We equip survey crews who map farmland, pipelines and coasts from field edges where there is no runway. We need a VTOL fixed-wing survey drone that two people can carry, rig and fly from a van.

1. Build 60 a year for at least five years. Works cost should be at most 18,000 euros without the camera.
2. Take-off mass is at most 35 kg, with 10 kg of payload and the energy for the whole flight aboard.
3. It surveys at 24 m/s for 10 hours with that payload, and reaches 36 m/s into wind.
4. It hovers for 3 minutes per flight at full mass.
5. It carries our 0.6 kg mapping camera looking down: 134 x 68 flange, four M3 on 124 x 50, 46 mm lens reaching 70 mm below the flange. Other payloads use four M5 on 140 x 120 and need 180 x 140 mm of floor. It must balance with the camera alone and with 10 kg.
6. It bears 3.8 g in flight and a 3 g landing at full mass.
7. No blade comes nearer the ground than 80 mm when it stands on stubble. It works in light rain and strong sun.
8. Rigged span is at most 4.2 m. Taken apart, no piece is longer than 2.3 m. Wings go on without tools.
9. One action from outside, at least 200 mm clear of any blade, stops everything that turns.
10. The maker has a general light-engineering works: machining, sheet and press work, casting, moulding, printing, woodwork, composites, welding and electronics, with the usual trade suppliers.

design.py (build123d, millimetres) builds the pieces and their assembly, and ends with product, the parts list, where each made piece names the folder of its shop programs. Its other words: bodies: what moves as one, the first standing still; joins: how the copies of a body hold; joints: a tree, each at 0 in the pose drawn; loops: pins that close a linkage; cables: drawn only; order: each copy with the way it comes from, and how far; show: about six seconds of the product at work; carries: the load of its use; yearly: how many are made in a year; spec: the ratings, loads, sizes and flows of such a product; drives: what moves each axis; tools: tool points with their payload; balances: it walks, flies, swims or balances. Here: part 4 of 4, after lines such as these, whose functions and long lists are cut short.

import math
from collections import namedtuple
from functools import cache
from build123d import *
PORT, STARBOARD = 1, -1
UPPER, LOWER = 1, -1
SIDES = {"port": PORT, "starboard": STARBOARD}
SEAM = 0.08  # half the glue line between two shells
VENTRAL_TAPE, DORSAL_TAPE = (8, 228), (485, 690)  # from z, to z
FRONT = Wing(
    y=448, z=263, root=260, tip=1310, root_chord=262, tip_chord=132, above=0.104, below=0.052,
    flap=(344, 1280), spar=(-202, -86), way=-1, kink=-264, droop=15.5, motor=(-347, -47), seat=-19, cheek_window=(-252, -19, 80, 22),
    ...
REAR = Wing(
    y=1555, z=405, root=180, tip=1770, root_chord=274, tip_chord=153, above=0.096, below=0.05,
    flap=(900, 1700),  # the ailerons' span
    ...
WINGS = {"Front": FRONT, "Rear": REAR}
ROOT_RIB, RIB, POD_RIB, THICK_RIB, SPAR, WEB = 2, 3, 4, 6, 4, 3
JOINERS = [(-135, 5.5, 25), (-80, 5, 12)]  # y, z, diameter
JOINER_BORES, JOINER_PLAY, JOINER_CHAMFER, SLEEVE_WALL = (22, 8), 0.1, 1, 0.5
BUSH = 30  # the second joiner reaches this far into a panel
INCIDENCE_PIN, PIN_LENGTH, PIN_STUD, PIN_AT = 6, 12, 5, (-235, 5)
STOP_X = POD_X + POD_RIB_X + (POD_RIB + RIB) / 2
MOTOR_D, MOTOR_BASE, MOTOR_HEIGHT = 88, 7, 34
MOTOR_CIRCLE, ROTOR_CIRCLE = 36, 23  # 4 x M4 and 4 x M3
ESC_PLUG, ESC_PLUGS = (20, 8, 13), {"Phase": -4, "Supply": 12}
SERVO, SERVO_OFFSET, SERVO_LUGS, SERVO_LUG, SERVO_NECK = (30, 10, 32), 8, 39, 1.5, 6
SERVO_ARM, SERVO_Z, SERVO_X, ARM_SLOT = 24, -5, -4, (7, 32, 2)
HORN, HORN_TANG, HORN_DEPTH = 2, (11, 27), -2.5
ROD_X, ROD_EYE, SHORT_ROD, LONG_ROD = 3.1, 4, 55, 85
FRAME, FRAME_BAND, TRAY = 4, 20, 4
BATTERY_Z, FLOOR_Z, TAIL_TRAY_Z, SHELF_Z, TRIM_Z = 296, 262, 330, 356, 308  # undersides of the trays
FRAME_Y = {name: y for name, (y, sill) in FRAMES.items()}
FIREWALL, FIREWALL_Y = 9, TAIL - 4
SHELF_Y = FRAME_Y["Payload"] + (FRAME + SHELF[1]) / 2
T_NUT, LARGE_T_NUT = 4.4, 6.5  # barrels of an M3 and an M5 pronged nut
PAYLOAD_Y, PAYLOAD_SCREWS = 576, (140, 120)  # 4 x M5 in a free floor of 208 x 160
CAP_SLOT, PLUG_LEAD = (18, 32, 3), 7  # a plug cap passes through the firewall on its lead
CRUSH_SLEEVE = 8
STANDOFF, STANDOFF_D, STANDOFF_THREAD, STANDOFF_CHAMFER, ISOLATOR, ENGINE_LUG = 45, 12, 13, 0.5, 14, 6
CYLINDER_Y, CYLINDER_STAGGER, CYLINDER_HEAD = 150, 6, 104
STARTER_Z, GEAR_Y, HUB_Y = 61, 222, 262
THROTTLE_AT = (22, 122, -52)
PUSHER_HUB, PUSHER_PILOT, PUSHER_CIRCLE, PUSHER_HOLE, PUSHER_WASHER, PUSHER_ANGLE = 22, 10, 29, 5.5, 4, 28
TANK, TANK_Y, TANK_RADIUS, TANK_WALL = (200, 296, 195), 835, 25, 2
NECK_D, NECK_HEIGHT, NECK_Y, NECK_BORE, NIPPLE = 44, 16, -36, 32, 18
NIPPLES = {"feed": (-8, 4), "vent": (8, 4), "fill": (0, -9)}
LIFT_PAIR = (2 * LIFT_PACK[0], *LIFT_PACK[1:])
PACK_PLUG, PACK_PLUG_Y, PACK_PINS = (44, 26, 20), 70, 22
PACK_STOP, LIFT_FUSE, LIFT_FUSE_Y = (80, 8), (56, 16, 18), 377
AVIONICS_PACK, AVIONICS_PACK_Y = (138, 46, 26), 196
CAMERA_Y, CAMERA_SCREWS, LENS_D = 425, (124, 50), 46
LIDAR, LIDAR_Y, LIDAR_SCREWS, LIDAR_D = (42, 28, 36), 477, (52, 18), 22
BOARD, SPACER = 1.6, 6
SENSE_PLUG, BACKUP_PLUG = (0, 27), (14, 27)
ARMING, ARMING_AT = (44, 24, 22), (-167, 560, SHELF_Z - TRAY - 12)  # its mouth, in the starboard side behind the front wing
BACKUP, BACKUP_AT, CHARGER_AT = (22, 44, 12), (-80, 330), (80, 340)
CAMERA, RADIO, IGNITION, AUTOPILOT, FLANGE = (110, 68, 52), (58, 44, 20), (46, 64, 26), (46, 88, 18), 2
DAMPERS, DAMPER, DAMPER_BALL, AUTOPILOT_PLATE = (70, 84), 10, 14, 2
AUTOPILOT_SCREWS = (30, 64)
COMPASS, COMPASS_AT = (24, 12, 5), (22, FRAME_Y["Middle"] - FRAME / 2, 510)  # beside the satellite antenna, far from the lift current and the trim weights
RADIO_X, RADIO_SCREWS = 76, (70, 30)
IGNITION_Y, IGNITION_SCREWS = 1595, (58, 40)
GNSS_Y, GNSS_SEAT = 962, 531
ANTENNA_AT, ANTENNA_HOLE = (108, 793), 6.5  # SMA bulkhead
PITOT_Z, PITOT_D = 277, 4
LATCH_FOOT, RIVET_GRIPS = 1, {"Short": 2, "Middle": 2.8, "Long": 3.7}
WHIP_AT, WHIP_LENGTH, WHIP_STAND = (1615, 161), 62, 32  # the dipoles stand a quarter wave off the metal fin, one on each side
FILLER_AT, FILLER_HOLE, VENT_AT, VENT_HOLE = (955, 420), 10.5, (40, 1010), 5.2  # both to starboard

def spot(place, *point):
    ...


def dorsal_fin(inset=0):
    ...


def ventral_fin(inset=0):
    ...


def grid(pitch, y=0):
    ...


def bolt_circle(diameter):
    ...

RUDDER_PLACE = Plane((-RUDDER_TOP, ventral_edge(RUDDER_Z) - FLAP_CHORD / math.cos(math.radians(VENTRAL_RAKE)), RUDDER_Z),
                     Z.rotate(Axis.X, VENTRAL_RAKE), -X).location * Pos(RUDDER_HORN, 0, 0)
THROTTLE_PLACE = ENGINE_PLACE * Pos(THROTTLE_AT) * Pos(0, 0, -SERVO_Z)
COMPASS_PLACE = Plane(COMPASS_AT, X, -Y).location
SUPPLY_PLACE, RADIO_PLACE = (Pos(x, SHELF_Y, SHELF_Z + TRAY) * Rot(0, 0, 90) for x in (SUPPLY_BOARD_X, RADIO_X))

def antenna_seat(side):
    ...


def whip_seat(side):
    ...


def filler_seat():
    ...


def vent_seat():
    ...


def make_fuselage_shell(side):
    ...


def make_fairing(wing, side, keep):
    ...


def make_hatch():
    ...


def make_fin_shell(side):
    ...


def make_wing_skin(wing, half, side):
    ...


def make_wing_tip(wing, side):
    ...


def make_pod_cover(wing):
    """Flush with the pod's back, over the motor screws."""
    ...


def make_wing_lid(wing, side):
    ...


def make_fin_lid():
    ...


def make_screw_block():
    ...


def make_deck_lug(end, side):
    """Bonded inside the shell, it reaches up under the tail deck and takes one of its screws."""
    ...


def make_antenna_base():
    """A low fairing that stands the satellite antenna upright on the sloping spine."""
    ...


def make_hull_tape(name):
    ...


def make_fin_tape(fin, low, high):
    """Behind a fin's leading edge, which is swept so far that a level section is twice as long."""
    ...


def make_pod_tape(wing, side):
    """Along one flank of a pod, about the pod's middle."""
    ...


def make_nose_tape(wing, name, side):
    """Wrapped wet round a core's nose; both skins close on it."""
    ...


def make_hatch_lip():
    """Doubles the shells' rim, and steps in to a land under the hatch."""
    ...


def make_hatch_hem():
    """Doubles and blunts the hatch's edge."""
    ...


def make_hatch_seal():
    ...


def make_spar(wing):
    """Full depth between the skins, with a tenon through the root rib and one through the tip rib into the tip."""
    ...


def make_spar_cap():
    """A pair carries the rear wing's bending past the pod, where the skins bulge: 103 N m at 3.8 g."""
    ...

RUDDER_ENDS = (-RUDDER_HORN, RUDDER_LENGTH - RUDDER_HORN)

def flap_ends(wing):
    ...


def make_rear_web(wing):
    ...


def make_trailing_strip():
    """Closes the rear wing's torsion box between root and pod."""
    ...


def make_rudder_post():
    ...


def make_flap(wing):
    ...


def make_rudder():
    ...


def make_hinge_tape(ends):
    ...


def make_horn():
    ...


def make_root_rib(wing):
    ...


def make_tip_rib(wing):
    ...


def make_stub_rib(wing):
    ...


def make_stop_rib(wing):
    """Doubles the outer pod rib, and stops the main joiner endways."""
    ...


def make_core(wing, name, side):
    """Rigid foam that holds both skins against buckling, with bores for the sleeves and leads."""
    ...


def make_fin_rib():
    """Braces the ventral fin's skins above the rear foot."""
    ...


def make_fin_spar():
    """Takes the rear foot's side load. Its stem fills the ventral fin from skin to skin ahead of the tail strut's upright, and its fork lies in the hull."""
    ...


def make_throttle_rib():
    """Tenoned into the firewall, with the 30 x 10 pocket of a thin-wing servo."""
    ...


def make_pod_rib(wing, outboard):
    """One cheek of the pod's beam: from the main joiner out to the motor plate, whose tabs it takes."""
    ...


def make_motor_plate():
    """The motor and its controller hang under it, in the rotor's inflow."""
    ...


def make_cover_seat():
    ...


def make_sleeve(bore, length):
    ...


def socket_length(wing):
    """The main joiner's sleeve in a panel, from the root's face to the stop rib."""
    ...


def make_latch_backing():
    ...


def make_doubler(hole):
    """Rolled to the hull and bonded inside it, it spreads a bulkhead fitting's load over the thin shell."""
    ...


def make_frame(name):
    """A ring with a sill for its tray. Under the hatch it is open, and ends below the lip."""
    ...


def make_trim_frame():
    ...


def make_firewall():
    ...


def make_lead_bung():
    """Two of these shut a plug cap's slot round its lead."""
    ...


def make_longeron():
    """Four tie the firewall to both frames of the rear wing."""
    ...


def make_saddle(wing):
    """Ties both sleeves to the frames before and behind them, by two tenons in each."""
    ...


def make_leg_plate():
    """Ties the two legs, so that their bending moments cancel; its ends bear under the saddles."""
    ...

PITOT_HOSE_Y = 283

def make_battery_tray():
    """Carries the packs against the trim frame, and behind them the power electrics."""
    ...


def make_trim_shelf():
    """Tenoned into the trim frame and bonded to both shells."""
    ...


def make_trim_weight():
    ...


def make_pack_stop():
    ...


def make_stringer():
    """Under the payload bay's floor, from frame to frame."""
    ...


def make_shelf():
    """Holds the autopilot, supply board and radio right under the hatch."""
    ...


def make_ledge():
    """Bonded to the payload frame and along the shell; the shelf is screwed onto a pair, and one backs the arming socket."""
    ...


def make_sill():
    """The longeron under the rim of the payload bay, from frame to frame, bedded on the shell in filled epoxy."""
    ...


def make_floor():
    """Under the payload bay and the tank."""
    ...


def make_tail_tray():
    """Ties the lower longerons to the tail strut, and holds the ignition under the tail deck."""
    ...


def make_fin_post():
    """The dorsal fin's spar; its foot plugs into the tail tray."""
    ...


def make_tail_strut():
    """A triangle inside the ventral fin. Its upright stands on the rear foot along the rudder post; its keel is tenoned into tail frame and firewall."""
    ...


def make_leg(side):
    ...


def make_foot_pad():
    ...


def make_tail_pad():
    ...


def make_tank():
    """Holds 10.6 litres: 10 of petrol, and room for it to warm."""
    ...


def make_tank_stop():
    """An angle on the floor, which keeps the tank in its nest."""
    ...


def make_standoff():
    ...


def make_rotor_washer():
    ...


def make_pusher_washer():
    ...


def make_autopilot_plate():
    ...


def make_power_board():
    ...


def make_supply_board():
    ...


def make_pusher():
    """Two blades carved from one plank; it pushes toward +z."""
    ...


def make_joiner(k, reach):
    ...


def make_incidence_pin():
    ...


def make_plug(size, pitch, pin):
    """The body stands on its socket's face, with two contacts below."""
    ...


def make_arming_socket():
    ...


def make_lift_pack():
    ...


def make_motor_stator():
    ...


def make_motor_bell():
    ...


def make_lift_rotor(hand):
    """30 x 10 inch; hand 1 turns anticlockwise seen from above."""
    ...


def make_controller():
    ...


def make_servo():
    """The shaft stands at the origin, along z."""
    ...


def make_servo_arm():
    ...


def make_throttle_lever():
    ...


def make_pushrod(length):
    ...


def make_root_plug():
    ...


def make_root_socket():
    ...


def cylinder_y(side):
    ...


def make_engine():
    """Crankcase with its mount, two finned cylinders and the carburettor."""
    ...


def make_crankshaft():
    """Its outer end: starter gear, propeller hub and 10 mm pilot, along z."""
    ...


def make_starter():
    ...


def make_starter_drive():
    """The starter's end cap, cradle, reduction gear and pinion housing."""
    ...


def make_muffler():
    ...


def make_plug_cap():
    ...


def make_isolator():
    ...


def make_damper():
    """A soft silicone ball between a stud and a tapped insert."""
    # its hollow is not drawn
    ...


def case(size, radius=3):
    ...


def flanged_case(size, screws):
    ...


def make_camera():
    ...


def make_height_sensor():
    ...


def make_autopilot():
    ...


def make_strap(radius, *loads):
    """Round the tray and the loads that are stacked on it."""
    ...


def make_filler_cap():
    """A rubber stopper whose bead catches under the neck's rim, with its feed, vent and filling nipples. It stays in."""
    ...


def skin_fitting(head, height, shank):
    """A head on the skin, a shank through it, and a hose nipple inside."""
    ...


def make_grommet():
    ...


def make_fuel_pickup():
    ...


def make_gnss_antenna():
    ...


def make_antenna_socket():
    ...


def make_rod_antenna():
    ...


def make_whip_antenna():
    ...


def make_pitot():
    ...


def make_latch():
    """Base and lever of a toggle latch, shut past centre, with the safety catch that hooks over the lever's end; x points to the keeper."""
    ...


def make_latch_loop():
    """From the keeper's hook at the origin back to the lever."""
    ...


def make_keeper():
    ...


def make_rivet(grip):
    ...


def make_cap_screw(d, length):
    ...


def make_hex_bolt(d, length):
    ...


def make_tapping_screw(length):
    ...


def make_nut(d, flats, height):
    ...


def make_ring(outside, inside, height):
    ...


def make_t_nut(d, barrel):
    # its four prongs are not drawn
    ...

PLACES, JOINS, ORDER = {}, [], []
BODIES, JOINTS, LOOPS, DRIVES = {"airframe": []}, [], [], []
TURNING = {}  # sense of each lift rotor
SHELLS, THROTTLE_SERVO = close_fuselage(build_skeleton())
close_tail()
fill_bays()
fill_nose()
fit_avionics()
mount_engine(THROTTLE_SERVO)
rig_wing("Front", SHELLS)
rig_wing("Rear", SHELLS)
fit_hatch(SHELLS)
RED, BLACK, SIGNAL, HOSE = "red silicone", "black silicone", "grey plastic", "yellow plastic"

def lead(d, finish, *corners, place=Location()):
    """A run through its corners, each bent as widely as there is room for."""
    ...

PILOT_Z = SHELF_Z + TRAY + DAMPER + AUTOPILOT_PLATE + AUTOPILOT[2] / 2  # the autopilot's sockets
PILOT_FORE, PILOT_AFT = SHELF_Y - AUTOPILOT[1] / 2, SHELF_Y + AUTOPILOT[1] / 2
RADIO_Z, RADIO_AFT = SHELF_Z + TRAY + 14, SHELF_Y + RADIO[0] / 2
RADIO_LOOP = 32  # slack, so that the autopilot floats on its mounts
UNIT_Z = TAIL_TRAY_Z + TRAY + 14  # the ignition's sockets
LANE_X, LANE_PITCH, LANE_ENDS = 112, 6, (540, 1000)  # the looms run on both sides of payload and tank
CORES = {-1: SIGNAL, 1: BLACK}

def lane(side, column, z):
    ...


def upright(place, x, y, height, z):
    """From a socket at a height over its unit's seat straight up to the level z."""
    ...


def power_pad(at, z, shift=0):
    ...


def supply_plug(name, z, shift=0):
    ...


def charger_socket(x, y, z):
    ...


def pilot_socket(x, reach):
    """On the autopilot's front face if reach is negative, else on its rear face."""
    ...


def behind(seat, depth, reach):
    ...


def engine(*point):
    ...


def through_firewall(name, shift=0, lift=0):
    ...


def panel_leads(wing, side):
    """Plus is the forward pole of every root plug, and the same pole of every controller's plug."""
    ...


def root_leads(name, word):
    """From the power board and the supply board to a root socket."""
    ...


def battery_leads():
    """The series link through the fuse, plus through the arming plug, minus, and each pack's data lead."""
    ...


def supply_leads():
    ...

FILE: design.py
def signal_leads():
    ignition_fore, ignition_aft = (IGNITION_Y + way * IGNITION[1] / 2 for way in (-1, 1))
    leads = [
        # Autopilot to battery sensing, camera trigger, starter controller, engine speed, pitot, satellite antenna, its supply and the outlets' signals
        lead(3, SIGNAL, *pilot_socket(-4, -40), *power_pad(SENSE_PLUG, 372)[::-1]),
        lead(3, SIGNAL, *pilot_socket(-14, 22), (-14, PILOT_AFT + 22, 311), (-14, CAMERA_Y + CAMERA[1] / 2, 311)),
        lead(3, SIGNAL, *pilot_socket(18, -14), *charger_socket(14, -4, PILOT_Z)[::-1]),
        lead(2, SIGNAL, *pilot_socket(8, 30), *lane(PORT, 0, 388), (8, 1380, UNIT_Z), (8, ignition_fore, UNIT_Z)),
        lead(3, "clear silicone", *pilot_socket(3, -40), (0, PITOT_HOSE_Y, PILOT_Z), (0, PITOT_HOSE_Y, PITOT_Z), (0, FRAME_Y["Nose"] + 12, PITOT_Z)),
        lead(3, BLACK, *pilot_socket(16, 22), lane(PORT, 0, 400)[0], (LANE_X, 760, 410), (LANE_X - 4, 840, 474), (0, GNSS_Y, 474), (0, GNSS_Y, GNSS_SEAT - 17)),
        *(lead(4, SIGNAL, *supply_plug(name, z), (x, SHELF_Y + 30, z), (x, SHELF_Y + 30, PILOT_Z + AUTOPILOT[2] / 2)) for name, x, z in (("autopilot", -14, 410), ("signals", -4, 424))),
        # Compass
        lead(2, SIGNAL, *pilot_socket(12, 26), lane(PORT, 0, 405)[0], (LANE_X, 760, 415), (LANE_X - 4, 840, 479),
             *(spot(COMPASS_PLACE, COMPASS[0] / 2 + reach, 0, COMPASS[2] / 2) for reach in (16, 0))),
        # Hall sensor
        lead(2, BLACK, (16, ignition_aft, UNIT_Z), *through_firewall("signals", 2), engine(34, 50, -8), engine(40, 84, -4), engine(27, 92, 0)),
    ]
    for k, finish in CORES.items():
        # Height sensor, radio, rudder servo and throttle servo
        leads += [
            lead(2, finish, *pilot_socket(-3 + 1.5 * k, 22), (-3 + 1.5 * k, PILOT_AFT + 22, 290), (-3 + 1.5 * k, LIDAR_Y + LIDAR[1] / 2, 290)),
            lead(3, finish, *((x, SHELF_Y + 2 * k, PILOT_Z + rise) for x, rise in ((AUTOPILOT[0] / 2, 0), (38, 0), (38, RADIO_LOOP))),
                 *upright(RADIO_PLACE, 2 * k, 0, RADIO[2], PILOT_Z + RADIO_LOOP)[::-1]),
            lead(2, finish, *supply_plug("rudder", 411 + 1.2 * k, -1.2 * k), *lane(STARBOARD, 1, 411 + 1.2 * k), (-24 + 1.2 * k, 1380, 306), (-24 + 1.2 * k, 1530, 304),
                 (1.2 * k, 1583, 296), spot(RUDDER_PLACE, SERVO[2] - SERVO_X, SERVO_OFFSET - LONG_ROD, SERVO_Z - 1.2 * k)),
            lead(2, finish, *supply_plug("throttle", 404 + 1.2 * k, -1.2 * k), *lane(STARBOARD, 0, 404 + 1.2 * k), (4, 1380, 372 + 1.2 * k), (30, 1650, 372 + 1.2 * k),
                 *through_firewall("signals", -2, 1.2 * k), engine(-30, 30, -54 + 1.2 * k), engine(-30, 45, -52 + 1.2 * k),
                 spot(THROTTLE_PLACE, SERVO_X - SERVO[2], SERVO_OFFSET - LONG_ROD, SERVO_Z + 1.2 * k)),
        ]
    for word, side in SIDES.items():
        # Plug leads, and the coaxial leads of the data antennas and the control receiver's
        cap, whip = side * (CYLINDER_HEAD + 21), RADIO_X + 14 + 3 * side
        leads += [
            lead(PLUG_LEAD, "black rubber", (side * IGNITION[0] / 2, IGNITION_Y + 8, UNIT_Z + 4), (side * 54, IGNITION_Y + 8, UNIT_Z + 6), *through_firewall(word + " plug"),
                 engine(cap + side * 4, 74, -4), engine(cap, cylinder_y(side) - 22, 0)),
            lead(3, BLACK, *behind(antenna_seat(side), 8, 14), (side * 126, 815, 270), (side * 130, 790, 365), lane(side, 3, 365)[0],
                 (RADIO_X - 8 + side * 6, 515, 368), (RADIO_X - 8 + side * 6, RADIO_AFT, RADIO_Z)),
            lead(1.2, BLACK, (whip, RADIO_AFT, RADIO_Z), (whip, 495, RADIO_Z), *lane(PORT, side > 0, RADIO_Z), (24 + side, 1380, 306), (24 + side, 1525, 304), (6 + side, 1545, 290),
                 (side - 3, 1556, 222), (side - 2, WHIP_AT[0] - 20, WHIP_AT[1] + 8), (side, *WHIP_AT), whip_seat(side).origin),
        ]
    return leads


def fuel_hoses():
    """Pickup to stopper, stopper to carburettor, the filling hose, and the vent, which ends under the belly 750 ahead of the mufflers."""
    cap = Pos(0, TANK_Y + NECK_Y, FLOOR_Z + TRAY + TANK[2] + NECK_HEIGHT)
    feed, vent, fill = (upright(cap, *NIPPLES[name], NIPPLE, cap.position.Z + 41) for name in ("feed", "vent", "fill"))
    return [
        lead(5, HOSE, (0, TANK_Y - 12, FLOOR_Z + TRAY + TANK_WALL + 7), (feed[0].X, feed[0].Y, FLOOR_Z + 20), spot(cap, *NIPPLES["feed"], -NIPPLE)),
        lead(5, HOSE, *feed, (-24, 1060, 474), (-12, 1380, 362), (-33, 1500, 370), (-33, 1640, 370), *through_firewall("fuel"), engine(-4, 62, -38), engine(-4, THROTTLE_AT[1] - 17, -40)),
        lead(5, HOSE, *fill, (-70, 800, 490), (-124, 890, 448), *behind(filler_seat(), NIPPLE, 18)[::-1]),
        lead(5, "green plastic", *vent, (20, VENT_AT[1], 484), *behind(vent_seat(), NIPPLE, 30)[::-1]),
    ]


def copies(piece, shape):
    return [place * shape for place in PLACES[piece]]


if __name__ == "__main__":
    assembly = Compound(children=[
        *copies("Fuselage shell port", make_fuselage_shell(PORT)),  # Fuselage shell port
        *copies("Fin shell port", make_fin_shell(PORT)),  # Fin shell port
        *copies("Fuselage shell starboard", make_fuselage_shell(STARBOARD)),  # Fuselage shell starboard
        *copies("Fin shell starboard", make_fin_shell(STARBOARD)),  # Fin shell starboard
        *copies("Hatch", make_hatch()),  # Hatch
        *copies("Front upper skin port", make_wing_skin(FRONT, UPPER, PORT)),  # Front upper skin port
        *copies("Front lower skin port", make_wing_skin(FRONT, LOWER, PORT)),  # Front lower skin port
        *copies("Front fairing port", make_fairing(FRONT, PORT, Keep.TOP)),  # Front fairing port
        *copies("Front fairing tail port", make_fairing(FRONT, PORT, Keep.BOTTOM)),  # Front fairing tail port
        *copies("Front servo lid port", make_wing_lid(FRONT, PORT)),  # Front servo lid port
        *copies("Front deck lug port", make_deck_lug("Front", PORT)),  # Front deck lug port
        *copies("Front tip port", make_wing_tip(FRONT, PORT)),  # Front tip port
        *copies("Front upper skin starboard", make_wing_skin(FRONT, UPPER, STARBOARD)),  # Front upper skin starboard
        *copies("Front lower skin starboard", make_wing_skin(FRONT, LOWER, STARBOARD)),  # Front lower skin starboard
        *copies("Front fairing starboard", make_fairing(FRONT, STARBOARD, Keep.TOP)),  # Front fairing starboard
        *copies("Front fairing tail starboard", make_fairing(FRONT, STARBOARD, Keep.BOTTOM)),  # Front fairing tail starboard
        *copies("Front servo lid starboard", make_wing_lid(FRONT, STARBOARD)),  # Front servo lid starboard
        *copies("Front deck lug starboard", make_deck_lug("Front", STARBOARD)),  # Front deck lug starboard
        *copies("Front tip starboard", make_wing_tip(FRONT, STARBOARD)),  # Front tip starboard
        *copies("Front pod cover", make_pod_cover(FRONT)),  # Front pod cover
        *copies("Front spar", make_spar(FRONT)),  # Front spar
        *copies("Front web", make_rear_web(FRONT)),  # Front web
        *copies("Front root rib", make_root_rib(FRONT)),  # Front root rib
        *copies("Front tip rib", make_tip_rib(FRONT)),  # Front tip rib
        *copies("Front stop rib", make_stop_rib(FRONT)),  # Front stop rib
        *copies("Front stub rib", make_stub_rib(FRONT)),  # Front stub rib
        *copies("Front inner pod rib", make_pod_rib(FRONT, -1)),  # Front inner pod rib
        *copies("Front outer pod rib", make_pod_rib(FRONT, 1)),  # Front outer pod rib
        *copies("Front saddle", make_saddle(FRONT)),  # Front saddle
        *copies("Rear upper skin port", make_wing_skin(REAR, UPPER, PORT)),  # Rear upper skin port
        *copies("Rear lower skin port", make_wing_skin(REAR, LOWER, PORT)),  # Rear lower skin port
        *copies("Rear fairing port", make_fairing(REAR, PORT, Keep.TOP)),  # Rear fairing port
        *copies("Rear fairing tail port", make_fairing(REAR, PORT, Keep.BOTTOM)),  # Rear fairing tail port
        *copies("Rear servo lid port", make_wing_lid(REAR, PORT)),  # Rear servo lid port
        *copies("Rear deck lug port", make_deck_lug("Rear", PORT)),  # Rear deck lug port
        *copies("Rear tip port", make_wing_tip(REAR, PORT)),  # Rear tip port
        *copies("Rear upper skin starboard", make_wing_skin(REAR, UPPER, STARBOARD)),  # Rear upper skin starboard
        *copies("Rear lower skin starboard", make_wing_skin(REAR, LOWER, STARBOARD)),  # Rear lower skin starboard
        *copies("Rear fairing starboard", make_fairing(REAR, STARBOARD, Keep.TOP)),  # Rear fairing starboard
        *copies("Rear fairing tail starboard", make_fairing(REAR, STARBOARD, Keep.BOTTOM)),  # Rear fairing tail starboard
        *copies("Rear servo lid starboard", make_wing_lid(REAR, STARBOARD)),  # Rear servo lid starboard
        *copies("Rear deck lug starboard", make_deck_lug("Rear", STARBOARD)),  # Rear deck lug starboard
        *copies("Rear tip starboard", make_wing_tip(REAR, STARBOARD)),  # Rear tip starboard
        *copies("Rear pod cover", make_pod_cover(REAR)),  # Rear pod cover
        *copies("Rear spar", make_spar(REAR)),  # Rear spar
        *copies("Rear web", make_rear_web(REAR)),  # Rear web
        *copies("Rear trailing strip", make_trailing_strip()),  # Rear trailing strip
        *copies("Rear root rib", make_root_rib(REAR)),  # Rear root rib
        *copies("Rear tip rib", make_tip_rib(REAR)),  # Rear tip rib
        *copies("Rear stop rib", make_stop_rib(REAR)),  # Rear stop rib
        *copies("Rear stub rib", make_stub_rib(REAR)),  # Rear stub rib
        *copies("Rear inner pod rib", make_pod_rib(REAR, -1)),  # Rear inner pod rib
        *copies("Rear outer pod rib", make_pod_rib(REAR, 1)),  # Rear outer pod rib
        *copies("Rear saddle", make_saddle(REAR)),  # Rear saddle
        *copies("Elevator", make_flap(FRONT)),  # Elevator
        *copies("Elevator tape", make_hinge_tape(flap_ends(FRONT))),  # Elevator tape
        *copies("Aileron", make_flap(REAR)),  # Aileron
        *copies("Aileron tape", make_hinge_tape(flap_ends(REAR))),  # Aileron tape
        *copies("Rudder", make_rudder()),  # Rudder
        *copies("Rudder tape", make_hinge_tape(RUDDER_ENDS)),  # Rudder tape
        *copies("Rudder post", make_rudder_post()),  # Rudder post
        *copies("Horn", make_horn()),  # Horn
        *copies("Nose frame", make_frame("Nose")),  # Nose frame
        *copies("Front wing frame", make_frame("Front wing")),  # Front wing frame
        *copies("Payload frame", make_frame("Payload")),  # Payload frame
        *copies("Tank frame", make_frame("Tank")),  # Tank frame
        *copies("Middle frame", make_frame("Middle")),  # Middle frame
        *copies("Rear wing frame", make_frame("Rear wing")),  # Rear wing frame
        *copies("Tail frame", make_frame("Tail")),  # Tail frame
        *copies("Firewall", make_firewall()),  # Firewall
        *copies("Floor", make_floor()),  # Floor
        *copies("Battery tray", make_battery_tray()),  # Battery tray
        *copies("Tail tray", make_tail_tray()),  # Tail tray
        *copies("Shelf", make_shelf()),  # Shelf
        *copies("Ledge", make_ledge()),  # Ledge
        *copies("Stringer", make_stringer()),  # Stringer
        *copies("Pack stop", make_pack_stop()),  # Pack stop
        *copies("Trim frame", make_trim_frame()),  # Trim frame
        *copies("Trim shelf", make_trim_shelf()),  # Trim shelf
        *copies("Trim weight", make_trim_weight()),  # Trim weight
        *copies("Sill", make_sill()),  # Sill
        *copies("Longeron", make_longeron()),  # Longeron
        *copies("Lead bung", make_lead_bung()),  # Lead bung
        *copies("Tank stop", make_tank_stop()),  # Tank stop
        *copies("Screw block", make_screw_block()),  # Screw block
        *copies("Fin post", make_fin_post()),  # Fin post
        *copies("Tail strut", make_tail_strut()),  # Tail strut
        *copies("Fin spar", make_fin_spar()),  # Fin spar
        *copies("Fin rib", make_fin_rib()),  # Fin rib
        *copies("Throttle rib", make_throttle_rib()),  # Throttle rib
        *copies("Cover seat", make_cover_seat()),  # Cover seat
        *copies("Leg plate", make_leg_plate()),  # Leg plate
        *copies("Motor plate", make_motor_plate()),  # Motor plate
        *copies("Latch backing", make_latch_backing()),  # Latch backing
        *copies("Antenna doubler", make_doubler(ANTENNA_HOLE)),  # Antenna doubler
        *copies("Coupling doubler", make_doubler(FILLER_HOLE)),  # Coupling doubler

        *copies("Leg port", make_leg(PORT)),  # Leg port
        *copies("Leg starboard", make_leg(STARBOARD)),  # Leg starboard
        *copies("Foot pad", make_foot_pad()),  # Foot pad
        *copies("Tail pad", make_tail_pad()),  # Tail pad
        *copies("Tank", make_tank()),  # Tank
        *copies("Standoff", make_standoff()),  # Standoff
        *copies("Rotor washer", make_rotor_washer()),  # Rotor washer
        *copies("Pusher washer", make_pusher_washer()),  # Pusher washer
        *copies("Autopilot plate", make_autopilot_plate()),  # Autopilot plate
        *copies("Pusher propeller", make_pusher()),  # Pusher propeller
        *copies("Rudder servo lid", make_fin_lid()),  # Rudder servo lid
        *copies("Antenna base", make_antenna_base()),  # Antenna base
        *copies("Power board", make_power_board()),  # Power board
        *copies("Supply board", make_supply_board()),  # Supply board
        *copies("Main joiner", make_joiner(0, STOP_X - RIB / 2)),  # Main joiner
        *copies("Front second joiner", make_joiner(1, FRONT.root + BUSH)),  # Front second joiner
        *copies("Front main sleeve", make_sleeve(JOINERS[0][2], 2 * (FRONT.root - SEAM))),  # Front main sleeve
        *copies("Front second sleeve", make_sleeve(JOINERS[1][2], 2 * (FRONT.root - SEAM))),  # Front second sleeve
        *copies("Front joiner socket", make_sleeve(JOINERS[0][2], socket_length(FRONT))),  # Front joiner socket
        *copies("Rear second joiner", make_joiner(1, REAR.root + BUSH)),  # Rear second joiner
        *copies("Rear main sleeve", make_sleeve(JOINERS[0][2], 2 * (REAR.root - SEAM))),  # Rear main sleeve
        *copies("Rear second sleeve", make_sleeve(JOINERS[1][2], 2 * (REAR.root - SEAM))),  # Rear second sleeve
        *copies("Rear joiner socket", make_sleeve(JOINERS[0][2], socket_length(REAR))),  # Rear joiner socket
        *copies("Joiner bush", make_sleeve(JOINERS[1][2], BUSH)),  # Joiner bush
        *copies("Spar cap", make_spar_cap()),  # Spar cap
        *copies("Incidence pin", make_incidence_pin()),  # Incidence pin
        *copies("Front inner core port", make_core(FRONT, "inner", PORT)),  # Front inner core port
        *copies("Front outer core port", make_core(FRONT, "outer", PORT)),  # Front outer core port
        *copies("Front inner nose core port", make_core(FRONT, "inner nose", PORT)),  # Front inner nose core port
        *copies("Front outer nose core port", make_core(FRONT, "outer nose", PORT)),  # Front outer nose core port
        *copies("Front inner nose tape port", make_nose_tape(FRONT, "inner nose", PORT)),  # Front inner nose tape port
        *copies("Front outer nose tape port", make_nose_tape(FRONT, "outer nose", PORT)),  # Front outer nose tape port
        *copies("Front pod tape port", make_pod_tape(FRONT, PORT)),  # Front pod tape port
        *copies("Front inner core starboard", make_core(FRONT, "inner", STARBOARD)),  # Front inner core starboard
        *copies("Front outer core starboard", make_core(FRONT, "outer", STARBOARD)),  # Front outer core starboard
        *copies("Front inner nose core starboard", make_core(FRONT, "inner nose", STARBOARD)),  # Front inner nose core starboard
        *copies("Front outer nose core starboard", make_core(FRONT, "outer nose", STARBOARD)),  # Front outer nose core starboard
        *copies("Front inner nose tape starboard", make_nose_tape(FRONT, "inner nose", STARBOARD)),  # Front inner nose tape starboard
        *copies("Front outer nose tape starboard", make_nose_tape(FRONT, "outer nose", STARBOARD)),  # Front outer nose tape starboard
        *copies("Front pod tape starboard", make_pod_tape(FRONT, STARBOARD)),  # Front pod tape starboard
        *copies("Rear inner core port", make_core(REAR, "inner", PORT)),  # Rear inner core port
        *copies("Rear outer core port", make_core(REAR, "outer", PORT)),  # Rear outer core port
        *copies("Rear nose core port", make_core(REAR, "nose", PORT)),  # Rear nose core port
        *copies("Rear nose tape port", make_nose_tape(REAR, "nose", PORT)),  # Rear nose tape port
        *copies("Rear pod tape port", make_pod_tape(REAR, PORT)),  # Rear pod tape port
        *copies("Rear inner core starboard", make_core(REAR, "inner", STARBOARD)),  # Rear inner core starboard
        *copies("Rear outer core starboard", make_core(REAR, "outer", STARBOARD)),  # Rear outer core starboard
        *copies("Rear nose core starboard", make_core(REAR, "nose", STARBOARD)),  # Rear nose core starboard
        *copies("Rear nose tape starboard", make_nose_tape(REAR, "nose", STARBOARD)),  # Rear nose tape starboard
        *copies("Rear pod tape starboard", make_pod_tape(REAR, STARBOARD)),  # Rear pod tape starboard
        *copies("Nose tape", make_hull_tape("Nose")),  # Nose tape
        *copies("Keel tape", make_hull_tape("Keel")),  # Keel tape
        *copies("Spine tape", make_hull_tape("Spine")),  # Spine tape
        *copies("Ventral tape", make_fin_tape(ventral_fin, *VENTRAL_TAPE)),  # Ventral tape
        *copies("Dorsal tape", make_fin_tape(dorsal_fin, *DORSAL_TAPE)),  # Dorsal tape
        *copies("Hatch lip", make_hatch_lip()),  # Hatch lip
        *copies("Hatch hem", make_hatch_hem()),  # Hatch hem
        *copies("Hatch seal", make_hatch_seal()),  # Hatch seal
        *copies("Motor stator", make_motor_stator()),  # Motor stator
        *copies("Motor bell", make_motor_bell()),  # Motor bell
        *copies("Lift rotor clockwise", make_lift_rotor(-1)),  # Lift rotor clockwise
        *copies("Lift rotor anticlockwise", make_lift_rotor(1)),  # Lift rotor anticlockwise
        *copies("Motor controller", make_controller()),  # Motor controller
        *copies("Controller plug", make_plug(ESC_PLUG, 12, 4)),  # Controller plug
        *copies("Servo", make_servo()),  # Servo
        *copies("Servo arm", make_servo_arm()),  # Servo arm
        *copies("Short pushrod", make_pushrod(SHORT_ROD)),  # Short pushrod
        *copies("Long pushrod", make_pushrod(LONG_ROD)),  # Long pushrod
        *copies("Engine", make_engine()),  # Engine
        *copies("Crankshaft", make_crankshaft()),  # Crankshaft
        *copies("Throttle lever", make_throttle_lever()),  # Throttle lever
        *copies("Starter", make_starter()),  # Starter
        *copies("Starter drive", make_starter_drive()),  # Starter drive
        *copies("Muffler", make_muffler()),  # Muffler
        *copies("Plug cap", make_plug_cap()),  # Plug cap
        *copies("Ignition unit", flanged_case(IGNITION, IGNITION_SCREWS)),  # Ignition unit
        *copies("Starter controller", flanged_case(RADIO, RADIO_SCREWS)),  # Starter controller
        *copies("Starter plug", case((18, 38, 16))),  # Starter plug
        *copies("Isolator", make_isolator()),  # Isolator
        *copies("Damper", make_damper()),  # Damper
        *copies("Lift pack", make_lift_pack()),  # Lift pack
        *copies("Pack plug", make_plug(PACK_PLUG, PACK_PINS, 10)),  # Pack plug
        *copies("Avionics pack", case(AVIONICS_PACK)),  # Avionics pack
        *copies("Backup regulator", case(BACKUP, 2)),  # Backup regulator
        *copies("Lift fuse", case(LIFT_FUSE, 2)),  # Lift fuse
        *copies("Arming socket", make_arming_socket()),  # Arming socket
        *copies("Arming plug", make_plug(ARMING, PACK_PINS, 10)),  # Arming plug
        *copies("Root plug", make_root_plug()),  # Root plug
        *copies("Root socket", make_root_socket()),  # Root socket
        *copies("Autopilot", make_autopilot()),  # Autopilot
        *copies("Compass", case(COMPASS, 1)),  # Compass
        *copies("Radio", flanged_case(RADIO, RADIO_SCREWS)),  # Radio
        *copies("Camera", make_camera()),  # Camera
        *copies("Height sensor", make_height_sensor()),  # Height sensor
        *copies("Satellite antenna", make_gnss_antenna()),  # Satellite antenna
        *copies("Antenna socket", make_antenna_socket()),  # Antenna socket
        *copies("Rod antenna", make_rod_antenna()),  # Rod antenna
        *copies("Receiver antenna", make_whip_antenna()),  # Receiver antenna
        *copies("Pitot probe", make_pitot()),  # Pitot probe
        *copies("Filler cap", make_filler_cap()),  # Filler cap
        *copies("Fuel coupling", skin_fitting(16, 4, 10)),  # Fuel coupling
        *copies("Coupling nut", make_nut(10, 13, 3)),  # Coupling nut
        *copies("Vent outlet", skin_fitting(10, 8, 5)),  # Vent outlet
        *copies("Grommet", make_grommet()),  # Grommet
        *copies("Fuel pickup", make_fuel_pickup()),  # Fuel pickup
        *copies("Tank strap", make_strap(TANK_RADIUS, TANK)),  # Tank strap
        *copies("Pack strap", make_strap(3, LIFT_PAIR)),  # Pack strap
        *copies("Avionics strap", make_strap(3, LIFT_PAIR, AVIONICS_PACK)),  # Avionics strap
        *copies("Latch", make_latch()),  # Latch
        *copies("Latch loop", make_latch_loop()),  # Latch loop
        *copies("Latch keeper", make_keeper()),  # Latch keeper
        *copies("Pronged nut", make_t_nut(3, T_NUT)),  # Pronged nut
        *copies("Large pronged nut", make_t_nut(5, LARGE_T_NUT)),  # Large pronged nut
        *copies("Spacer", make_ring(7, 3.2, SPACER)),  # Spacer
        *copies("Crush sleeve", make_ring(CRUSH_SLEEVE, 5.3, FIREWALL)),  # Crush sleeve
        *copies("Screw M3x6", make_cap_screw(3, 6)),  # Screw M3x6
        *copies("Screw M3x8", make_cap_screw(3, 8)),  # Screw M3x8
        *copies("Screw M3x12", make_cap_screw(3, 12)),  # Screw M3x12
        *copies("Screw M3x18", make_cap_screw(3, 18)),  # Screw M3x18
        *copies("Screw M4x10", make_cap_screw(4, 10)),  # Screw M4x10
        *copies("Screw M5x12", make_cap_screw(5, 12)),  # Screw M5x12
        *copies("Screw M5x20", make_cap_screw(5, 20)),  # Screw M5x20
        *copies("Screw M5x35", make_cap_screw(5, 35)),  # Screw M5x35
        *copies("Trim stud", make_hex_bolt(5, 60)),  # Trim stud
        *copies("Tapping screw", make_tapping_screw(6.5)),  # Tapping screw
        *copies("Lid screw", make_tapping_screw(13)),  # Lid screw
        *copies("Short rivet", make_rivet(RIVET_GRIPS["Short"])),  # Short rivet
        *copies("Middle rivet", make_rivet(RIVET_GRIPS["Middle"])),  # Middle rivet
        *copies("Long rivet", make_rivet(RIVET_GRIPS["Long"])),  # Long rivet
        *copies("Lock nut", make_nut(3, 5.5, 4)),  # Lock nut
        *copies("Trim nut", make_nut(5, 8, 6.2)),  # Trim nut
        *copies("Pin nut", make_nut(5, 8, 4.7)),  # Pin nut
        *copies("Washer", make_ring(10, 5.3, 1)),  # Washer
        *copies("Large washer", make_ring(15, 5.3, 1)),  # Large washer
        *copies("Antenna nut", make_nut(6, 8, 2)),  # Antenna nut
    ])


# ======== The product

def made(folder, material, finish, **words):
    return {"folder": folder, "material": material, "finish": finish, **words}


def bought(name, finish, grams, **words):
    return {"bought": name, "finish": finish, "grams": grams, **words}


def sleeve(k, length):
    bore = JOINERS[k][2]
    grams = round(math.pi * (bore + SLEEVE_WALL) * SLEEVE_WALL * length * GLASS_DENSITY / 1000, 1)
    return bought(f"glass-fibre wing tube sleeve {bore + 2 * SLEEVE_WALL:g} x {bore}, cut to {length:.0f}", GLASS, grams, material="glass fibre")


def core(grams):
    """The shop has no rigid foam, so a core cutter supplies these."""
    return bought("wing core of XPS foam 30 kg/m3, hot-wire cut", "#9cc4e4 plastic", grams, material="PS")


def glass_tape(grams, plies=1):
    return bought(f"woven glass tape 160 g/m2 in epoxy, {plies} ply", GLASS, grams, material="glass fibre")


def tapped(d, points, start, end, male=False):
    return [{"male": male, "d": d, "pitch": {3: 0.5, 4: 0.7, 5: 0.8, 6: 0.75, 10: 1}[d], "from": [x, y, start], "to": [x, y, end]} for x, y in points]


def bobbin_threads(height, d, stud):
    return tapped(d, [(0, 0)], 0, -stud, male=True) + tapped(d, [(0, 0)], height, height / 2)


GREY, GREY_FILM, ANODISED, CARBON = "#aeadb8 paint", "#aeadb8 plastic", "black anodised aluminium", "#232227 plastic"
GLASS, GLASS_DENSITY = "#cfd8b8 plastic", 1.7
MOTOR = "brushless outrunner motor 8017, 120 rpm/V, 44.4 V 3000 W"
SERVO_UNIT = "digital thin-wing servo 30 x 10, metal gears, 7.4 V, 2 N m, 0.11 s for 60 degrees"
ENGINE = "petrol engine, 60 cc opposed twin two-stroke motor 4500 W, reverse rotation (clockwise seen from its hub), with starter-generator, carburettor and mufflers"
ARMING_UNIT = "sealed anti-spark arming plug switch 60 V 300 A, with a pair of auxiliary contacts"
SECOND_JOINER = "roll-wrapped carbon wing tube 12 x 8, ground to 11.9 for its sleeve"
ROD_ANTENNA = "rod antenna 900 MHz on an SMA bulkhead"
LEVER_THREAD = tapped(3, [(SERVO_ARM, 0)], HORN / 2 - SERVO_X, 2)
FULL_THRUST = 150
EMPTY_GRAMS, CAMERA_GRAMS = 17600, 600  # 35 kg at take-off less 10 kg of payload and 7.4 kg of petrol; the camera is an estimate


def flight(seconds, lift, pusher, throttle, pitch=0, roll=0, yaw=0):
    return {"seconds": seconds, "steady": True,
            "move": {**{joint: 360 * lift * way for joint, way in TURNING.items()}, "pusher": 360 * pusher, "throttle": throttle,
                     "port elevator": pitch, "starboard elevator": pitch, "port aileron": roll, "starboard aileron": -roll, "rudder": yaw}}


product = {
    "name": "Tandem-wing VTOL survey drone",
    "yearly": 60,
    "pieces": {
        "Fuselage shell port": made("fuselage_shell_port", "aluminium 5052-H32", GREY),
        "Fin shell port": made("fin_shell_port", "aluminium 5052-H32", GREY),
        "Fuselage shell starboard": made("fuselage_shell_starboard", "aluminium 5052-H32", GREY),
        "Fin shell starboard": made("fin_shell_starboard", "aluminium 5052-H32", GREY),
        "Hatch": made("hatch", "aluminium 5052-H32", GREY),
        "Front upper skin port": made("front_upper_skin_port", "aluminium 5052-H32", GREY),
        "Front lower skin port": made("front_lower_skin_port", "aluminium 5052-H32", GREY),
        "Front fairing port": made("front_fairing_port", "ASA", GREY),
        "Front fairing tail port": made("front_fairing_tail_port", "ASA", GREY),
        "Front servo lid port": made("front_servo_lid_port", "ASA", GREY),
        "Front deck lug port": made("front_deck_lug_port", "ASA", "black plastic"),
        "Front tip port": made("front_tip_port", "ASA", GREY),
        "Front upper skin starboard": made("front_upper_skin_starboard", "aluminium 5052-H32", GREY),
        "Front lower skin starboard": made("front_lower_skin_starboard", "aluminium 5052-H32", GREY),
        "Front fairing starboard": made("front_fairing_starboard", "ASA", GREY),
        "Front fairing tail starboard": made("front_fairing_tail_starboard", "ASA", GREY),
        "Front servo lid starboard": made("front_servo_lid_starboard", "ASA", GREY),
        "Front deck lug starboard": made("front_deck_lug_starboard", "ASA", "black plastic"),
        "Front tip starboard": made("front_tip_starboard", "ASA", GREY),
        "Front pod cover": made("front_pod_cover", "ASA", GREY),
        "Front spar": made("front_spar", "spruce", "spruce"),
        "Front web": made("front_web", "spruce", "spruce"),
        "Front root rib": made("front_root_rib", "aluminium 7075-T6", "aluminium"),
        "Front tip rib": made("front_tip_rib", "plywood", "plywood"),
        "Front stop rib": made("front_stop_rib", "plywood", "plywood"),
        "Front stub rib": made("front_stub_rib", "aluminium 7075-T6", "aluminium"),
        "Front inner pod rib": made("front_inner_pod_rib", "plywood", "plywood"),
        "Front outer pod rib": made("front_outer_pod_rib", "plywood", "plywood"),
        "Front saddle": made("front_saddle", "plywood", "plywood"),
        "Rear upper skin port": made("rear_upper_skin_port", "aluminium 5052-H32", GREY),
        "Rear lower skin port": made("rear_lower_skin_port", "aluminium 5052-H32", GREY),
        "Rear fairing port": made("rear_fairing_port", "ASA", GREY),
        "Rear fairing tail port": made("rear_fairing_tail_port", "ASA", GREY),
        "Rear servo lid port": made("rear_servo_lid_port", "ASA", GREY),
        "Rear deck lug port": made("rear_deck_lug_port", "ASA", "black plastic"),
        "Rear tip port": made("rear_tip_port", "ASA", GREY),
        "Rear upper skin starboard": made("rear_upper_skin_starboard", "aluminium 5052-H32", GREY),
        "Rear lower skin starboard": made("rear_lower_skin_starboard", "aluminium 5052-H32", GREY),
        "Rear fairing starboard": made("rear_fairing_starboard", "ASA", GREY),
        "Rear fairing tail starboard": made("rear_fairing_tail_starboard", "ASA", GREY),
        "Rear servo lid starboard": made("rear_servo_lid_starboard", "ASA", GREY),
        "Rear deck lug starboard": made("rear_deck_lug_starboard", "ASA", "black plastic"),
        "Rear tip starboard": made("rear_tip_starboard", "ASA", GREY),
        "Rear pod cover": made("rear_pod_cover", "ASA", GREY),
        "Rear spar": made("rear_spar", "spruce", "spruce"),
        "Rear web": made("rear_web", "spruce", "spruce"),
        "Rear trailing strip": made("rear_trailing_strip", "spruce", "spruce"),
        "Rear root rib": made("rear_root_rib", "aluminium 7075-T6", "aluminium"),
        "Rear tip rib": made("rear_tip_rib", "plywood", "plywood"),
        "Rear stop rib": made("rear_stop_rib", "plywood", "plywood"),
        "Rear stub rib": made("rear_stub_rib", "aluminium 7075-T6", "aluminium"),
        "Rear inner pod rib": made("rear_inner_pod_rib", "plywood", "plywood"),
        "Rear outer pod rib": made("rear_outer_pod_rib", "plywood", "plywood"),
        "Rear saddle": made("rear_saddle", "plywood", "plywood"),
        "Elevator": made("elevator", "cedar", GREY),
        "Elevator tape": made("elevator_tape", "PET", GREY_FILM, flexible=True),
        "Aileron": made("aileron", "cedar", GREY),
        "Aileron tape": made("aileron_tape", "PET", GREY_FILM, flexible=True),
        "Rudder": made("rudder", "cedar", GREY),
        "Rudder tape": made("rudder_tape", "PET", GREY_FILM, flexible=True),
        "Rudder post": made("rudder_post", "spruce", "spruce"),
        "Horn": made("horn", "aluminium 6061-T6", ANODISED),
        "Nose frame": made("nose_frame", "plywood", "plywood"),
        "Front wing frame": made("front_wing_frame", "plywood", "plywood"),
        "Payload frame": made("payload_frame", "plywood", "plywood"),
        "Tank frame": made("tank_frame", "plywood", "plywood"),
        "Middle frame": made("middle_frame", "plywood", "plywood"),
        "Rear wing frame": made("rear_wing_frame", "plywood", "plywood"),
        "Tail frame": made("tail_frame", "plywood", "plywood"),
        "Firewall": made("firewall", "plywood", "plywood"),
        "Floor": made("floor", "plywood", "plywood"),
        "Battery tray": made("battery_tray", "plywood", "plywood"),
        "Tail tray": made("tail_tray", "plywood", "plywood"),
        "Shelf": made("shelf", "plywood", "plywood"),
        "Ledge": made("ledge", "plywood", "plywood"),
        "Stringer": made("stringer", "plywood", "plywood"),
        "Pack stop": made("pack_stop", "plywood", "plywood"),
        "Trim frame": made("trim_frame", "plywood", "plywood"),
        "Trim shelf": made("trim_shelf", "plywood", "plywood"),
        "Trim weight": made("trim_weight", "mild steel S235", "zinc steel"),
        "Sill": made("sill", "plywood", "plywood"),
        "Longeron": made("longeron", "spruce", "spruce"),
        "Lead bung": made("lead_bung", "rubber NBR", "black rubber"),
        "Tank stop": made("tank_stop", "aluminium 6061-T6", "aluminium"),
        "Screw block": made("screw_block", "plywood", "plywood"),
        "Fin post": made("fin_post", "plywood", "plywood"),
        "Tail strut": made("tail_strut", "plywood", "plywood"),
        "Fin spar": made("fin_spar", "aluminium 7075-T6", "aluminium"),
        "Fin rib": made("fin_rib", "plywood", "plywood"),
        "Throttle rib": made("throttle_rib", "plywood", "plywood"),
        "Cover seat": made("cover_seat", "plywood", "plywood"),
        "Leg plate": made("leg_plate", "aluminium 7075-T6", "aluminium"),
        "Motor plate": made("motor_plate", "aluminium 6061-T6", ANODISED),
        "Latch backing": made("latch_backing", "aluminium 6061-T6", "aluminium"),
        "Antenna doubler": made("antenna_doubler", "aluminium 5052-H32", "aluminium"),
        "Coupling doubler": made("coupling_doubler", "aluminium 5052-H32", "aluminium"),
        "Leg port": made("leg_port", "aluminium 7075-T6", GREY),
        "Leg starboard": made("leg_starboard", "aluminium 7075-T6", GREY),
        "Foot pad": made("foot_pad", "rubber", "black rubber"),
        "Tail pad": made("tail_pad", "rubber", "black rubber"),
        "Tank": made("tank", "HDPE", "white plastic"),
        "Standoff": made("standoff", "aluminium 6061-T6", "aluminium"),
        "Rotor washer": made("rotor_washer", "aluminium 6061-T6", ANODISED),
        "Pusher washer": made("pusher_washer", "aluminium 6061-T6", "aluminium"),
        "Autopilot plate": made("autopilot_plate", "aluminium 6061-T6", ANODISED),
        "Pusher propeller": made("pusher_propeller", "beech", "cherry"),
        "Rudder servo lid": made("rudder_servo_lid", "ASA", "black plastic"),
        "Antenna base": made("antenna_base", "resin", "black plastic"),
        "Power board": made("power_board", "FR4", "green plastic"),
        "Supply board": made("supply_board", "FR4", "green plastic"),
        "Main joiner": bought("roll-wrapped carbon wing tube 25 x 22, ground to 24.9 for its sleeve", CARBON, 220, material="carbon fibre"),
        "Front second joiner": bought(SECOND_JOINER, CARBON, 55, material="carbon fibre"),
        "Front main sleeve": sleeve(0, 2 * FRONT.root),
        "Front second sleeve": sleeve(1, 2 * FRONT.root),
        "Front joiner socket": sleeve(0, socket_length(FRONT)),
        "Rear second joiner": bought(SECOND_JOINER, CARBON, 40, material="carbon fibre"),
        "Rear main sleeve": sleeve(0, 2 * REAR.root),
        "Rear second sleeve": sleeve(1, 2 * REAR.root),
        "Rear joiner socket": sleeve(0, socket_length(REAR)),
        "Joiner bush": sleeve(1, BUSH),
        "Spar cap": bought("pultruded carbon bar 4 x 4, cut to 600", CARBON, 15, material="carbon fibre"),
        "Incidence pin": bought("locating pin 5.9 x 12 with M5 stud, stainless", "stainless steel", 4, threads=tapped(PIN_STUD, [(0, 0)], 0, -8, male=True)),
        "Front inner core port": core(28),
        "Front outer core port": core(26),
        "Front inner nose core port": core(14),
        "Front outer nose core port": core(17),
        "Front inner nose tape port": glass_tape(2),
        "Front outer nose tape port": glass_tape(3.5),
        "Front pod tape port": glass_tape(1),
        "Front inner core starboard": core(28),
        "Front outer core starboard": core(26),
        "Front inner nose core starboard": core(14),
        "Front outer nose core starboard": core(17),
        "Front inner nose tape starboard": glass_tape(2),
        "Front outer nose tape starboard": glass_tape(3.5),
        "Front pod tape starboard": glass_tape(1),
        "Rear inner core port": core(34),
        "Rear outer core port": core(53),
        "Rear nose core port": core(75),
        "Rear nose tape port": glass_tape(8),
        "Rear pod tape port": glass_tape(1.5),
        "Rear inner core starboard": core(34),
        "Rear outer core starboard": core(53),
        "Rear nose core starboard": core(75),
        "Rear nose tape starboard": glass_tape(8),
        "Rear pod tape starboard": glass_tape(1.5),
        "Nose tape": glass_tape(2),
        "Keel tape": glass_tape(4.5),
        "Spine tape": glass_tape(3),
        "Ventral tape": glass_tape(3.5),
        "Dorsal tape": glass_tape(3),
        "Hatch lip": glass_tape(43, plies=3),
        "Hatch hem": glass_tape(17, plies=3),
        "Hatch seal": bought("self-adhesive EPDM foam strip 9 x 1", "black rubber", 3, material="foam EPDM"),
        "Motor stator": bought(MOTOR, "dark grey paint", 290, threads=tapped(4, bolt_circle(MOTOR_CIRCLE), 0, -9)),
        "Motor bell": bought(MOTOR, ANODISED, 160, threads=tapped(3, bolt_circle(ROTOR_CIRCLE), -MOTOR_HEIGHT, 6 - MOTOR_HEIGHT)),
        "Lift rotor clockwise": bought("carbon propeller 30 x 10 inch CW", CARBON, 105),
        "Lift rotor anticlockwise": bought("carbon propeller 30 x 10 inch CCW", CARBON, 105),
        "Motor controller": bought("brushless motor controller 12S 50 V 80 A, with input capacitors", ANODISED, 85),
        "Controller plug": bought("keyed controller plug 90 A, with signal contacts", "yellow plastic", 5),
        "Servo": bought(SERVO_UNIT, ANODISED, 32),
        "Servo arm": bought(SERVO_UNIT, ANODISED, 3, threads=LEVER_THREAD),
        "Short pushrod": bought("pushrod with two ball links, 55 centres", "blackened steel", 5),
        "Long pushrod": bought("pushrod with two ball links, 85 centres", "blackened steel", 7),
        "Engine": bought(ENGINE, "aluminium", 1130),
        "Crankshaft": bought(ENGINE, "steel", 400, threads=tapped(5, bolt_circle(PUSHER_CIRCLE), HUB_Y, HUB_Y - 12)),
        "Throttle lever": bought(ENGINE, "brass", 8, threads=LEVER_THREAD),
        "Starter": bought(ENGINE, "#8c1424 paint", 210),
        "Starter drive": bought(ENGINE, ANODISED, 130),
        "Muffler": bought(ENGINE, "aluminium", 90),
        "Plug cap": bought(ENGINE, "blackened steel", 20),
        "Ignition unit": bought("twin CDI ignition unit 7.4 V 8 W", "aluminium", 130),
        "Starter controller": bought("starter-generator controller 44.4 V 500 W, with 12S and 2S chargers, battery data inputs and CAN port", ANODISED, 80),
        "Starter plug": bought("two-pole power connector 60 A", "#b0202a plastic", 12),
        "Isolator": bought("rubber bobbin mount 18 x 14, M5 male-female", "black plastic", 11, threads=bobbin_threads(ISOLATOR, 5, 9)),
        "Damper": bought("hollow silicone ball mount 14 x 10 for flight controllers, 0.5 N/mm, M3 male-female", "blue plastic", 2, threads=bobbin_threads(DAMPER, 3, 6)),
        "Lift pack": bought("lithium polymer battery 6S 22.2 V 10 Ah 30C, with balancer, protection, thermistor and keyed socket", "#27408b plastic", 1350),
        "Pack plug": bought("keyed battery plug, 2 x 300 A and 4 data contacts", "black plastic", 30),
        "Avionics pack": bought("lithium polymer battery 2S 7.4 V 5 Ah 20C, with balancer, protection and thermistor", "#27408b plastic", 270),
        "Backup regulator": bought("step-down regulator module, 60 V in, 5 V 3 A out", ANODISED, 15),
        "Lift fuse": bought("MIDI fuse 58 V 200 A in a holder with lid", "black plastic", 28),
        "Arming socket": bought(ARMING_UNIT, "black plastic", 32),
        "Arming plug": bought(ARMING_UNIT, "red plastic", 36),
        "Root plug": bought("flanged wing plug, keyed, 2 x 90 A and 5 signal contacts", "yellow plastic", 8),
        "Root socket": bought("flanged wing socket, keyed, 2 x 90 A and 5 signal contacts that float by 0.5", "yellow plastic", 8),
        "Autopilot": bought("autopilot 5 V 3 W with two supply inputs, three IMUs, barometer, compass, airspeed sensor and GNSS receiver", "orange plastic", 85,
                            threads=tapped(3, grid(AUTOPILOT_SCREWS), 0, 6)),
        "Compass": bought("three-axis compass module 5 V, I2C", "black plastic", 4),
        "Radio": bought("data radio with control receiver 5 V 3 W", "aluminium", 60),
        "Camera": bought("mapping camera 7.4 V 6 W with 35 mm lens", "black plastic", CAMERA_GRAMS),
        "Height sensor": bought("laser height sensor 5 V 1 W", "black plastic", 45),
        "Satellite antenna": bought("GNSS helix antenna, SMA", "black plastic", 25),
        "Antenna socket": bought(ROD_ANTENNA, "steel", 10, threads=tapped(6, [(0, 0)], 0, -8, male=True)),
        "Rod antenna": bought(ROD_ANTENNA, "white plastic", 18),
        "Receiver antenna": bought("dipole antenna 2.4 GHz on a quarter-wave mast", "black plastic", 4),
        "Pitot probe": bought("pitot probe 4 x 182", "blackened steel", 9),
        "Filler cap": bought("petrol tank stopper 32, NBR, with feed and filling nipples and a roll-over valve in its vent", "black rubber", 32, material="rubber NBR"),
        "Fuel coupling": bought("self-sealing fuel coupling for petrol, M10 x 1 bulkhead", "aluminium", 8, threads=tapped(10, [(0, 0)], 0, -7, male=True)),
        "Coupling nut": bought("bulkhead nut M10 x 1", "aluminium", 1, threads=tapped(10, [(0, 0)], 0, 3)),
        "Vent outlet": bought("fuel vent outlet with flame gauze", "aluminium", 2),
        "Grommet": bought("rubber grommet for a 14 hole", "black rubber", 1, material="rubber NBR"),
        "Fuel pickup": bought("weighted fuel pickup with filter", "brass", 14),
        "Tank strap": bought("hook-and-loop strap 20 x 850", "black fabric", 12, material="fabric"),
        "Pack strap": bought("hook-and-loop strap 20 x 450", "black fabric", 7, material="fabric"),
        "Avionics strap": bought("hook-and-loop strap 20 x 550", "black fabric", 8, material="fabric"),
        "Latch": bought("miniature toggle latch with safety catch, stainless, 400 N", "stainless steel", 7),
        "Latch loop": bought("sprung wire clip of the toggle latch, stainless", "stainless steel", 1),
        "Latch keeper": bought("keeper of the toggle latch, stainless", "stainless steel", 2),
        "Pronged nut": bought("pronged T-nut M3", "zinc steel", 1, threads=tapped(3, [(0, 0)], TRAY - 0.2, -1)),
        "Large pronged nut": bought("pronged T-nut M5", "zinc steel", 2, threads=tapped(5, [(0, 0)], TRAY - 0.2, -1)),
        "Spacer": bought("nylon spacer 7 x 3.2 x 6", "white plastic", 0.2),
        "Crush sleeve": bought("aluminium spacer 8 x 5.3 x 9", "aluminium", 0.7),
        "Screw M3x6": {"bought": "ISO4762 M3x6"},
        "Screw M3x8": {"bought": "ISO4762 M3x8"},
        "Screw M3x12": {"bought": "ISO4762 M3x12"},
        "Screw M3x18": {"bought": "ISO4762 M3x18"},
        "Screw M4x10": {"bought": "ISO4762 M4x10"},
        "Screw M5x12": {"bought": "ISO4762 M5x12"},
        "Screw M5x20": {"bought": "ISO4762 M5x20"},
        "Screw M5x35": {"bought": "ISO4762 M5x35"},
        "Trim stud": {"bought": "ISO4017 M5x60"},
        "Tapping screw": {"bought": "TAPPING 2.2x6.5"},
        "Lid screw": {"bought": "TAPPING 2.2x13"},
        "Short rivet": {"bought": "RIVET 2x2"},
        "Middle rivet": {"bought": "RIVET 2x2.8"},
        "Long rivet": {"bought": "RIVET 2x3.7"},
        "Lock nut": {"bought": "ISO10511 M3"},
        "Trim nut": {"bought": "ISO7040 M5"},
        "Pin nut": {"bought": "ISO4032 M5"},
        "Washer": {"bought": "ISO7089 M5"},
        "Large washer": bought("large plain washer 5.3 x 15 x 1, ISO 7093", "zinc steel", 1.2),
        "Antenna nut": bought("SMA bulkhead nut", "brass", 0.5, threads=tapped(6, [(0, 0)], 0, 2)),
    },
    "bodies": BODIES,
    "joins": JOINS,
    "joints": JOINTS,
    "loops": LOOPS,
    # Each rotor lifts 86 N at 3100 rpm and 3.2 N m, and 150 N at full power. The surfaces ask 0.5 N m of their servos at 40 m/s.
    "drives": DRIVES,
    # Rotor centre y = 895, neutral point on the wings y = 855. With the camera and all nine trim weights it balances at y = 843, whatever the tank holds.
    # One weight comes off for each 0.5 kg on the payload nuts; with 10 kg in all and 5.6 kg of petrol it balances at y = 798.
    "tools": [{"on": "Floor-1", "at": [0, PAYLOAD_Y, FLOOR_Z + TRAY], "payload_kg": 10}],
    "carries": [{"on": ["Floor-1"], "newtons": 98}, {"on": ["Tank-1"], "newtons": 73}],
    "balances": True,
    # Lift rail, 44.4 V, 110 A in hover and 200 A at most, to which the autopilot limits it: two lift packs on keyed plugs, in series through a 200 A fuse; 25 mm2 leads, 300 A arming plug,
    #   power board, red and black 10 AWG pairs, root connectors, one plugged 80 A controller a pod, three phase leads to each sensorless motor.
    # Avionics bus, 7.4 V, 19 A with every servo stalled: avionics pack and supply board, where each branch has a fuse of its own.
    # Servos, 7.4 V, 2.6 A each behind a 3 A resettable fuse: a three-core lead from the supply board's outlet, which the autopilot's signals reach in one loom
    #   (to the wings inside the grey five-core looms, which also carry each controller's signal and return).
    # Logic rail, 5 V, 1.5 A: from the supply board's regulator, or else from the backup regulator on the lift rail, to the autopilot's two inputs,
    #   and from it to radio, compass, height sensor and battery sensing. The camera has a 2 A branch, and a trigger lead from the autopilot.
    # Ignition, 7.4 V, 1 A: a 3 A branch through the arming plug's auxiliary contacts and a transistor in its plus lead that is open unless the autopilot holds it shut;
    #   two plug leads, one Hall lead, and the engine's speed to the autopilot.
    # Starter-generator: on the autopilot's command over CAN its controller takes 500 W from the lift rail through a 15 A fuse to start, and recharges
    #   both batteries in flight. Each pack balances its own cells, and reports them and its temperature to that controller on a data lead.
    # Stop: the arming plug stands outside, between the wings and 250 clear of the rotors. Pulling it cuts the lift battery and the ignition, and so the generator.
    # A lead of several cores is drawn as one or two runs
    "cables": [*battery_leads(), *supply_leads(), *signal_leads(), *fuel_hoses(),
               *(run for name, wing in WINGS.items() for word, side in SIDES.items() for run in root_leads(name, word) + panel_leads(wing, side))],
    "order": ORDER,
    "show": [flight(1.5, 3, 1, -37), flight(1.2, 6, 4, 37, pitch=-18), flight(1, 6, 7, 20, pitch=8, roll=20, yaw=25),
             flight(1, 6, 10, 20, pitch=18, roll=-20, yaw=-25), flight(1.5, 9, 11, 0)],
    "spec": {"size": [3740, None, 718], "grams": EMPTY_GRAMS + CAMERA_GRAMS, "volts": 44.4,
             "loads": [{"on": f"Motor plate-{k}", "newtons": FULL_THRUST, "way": [0, 0, 1]} for k in (1, 3)]},
}
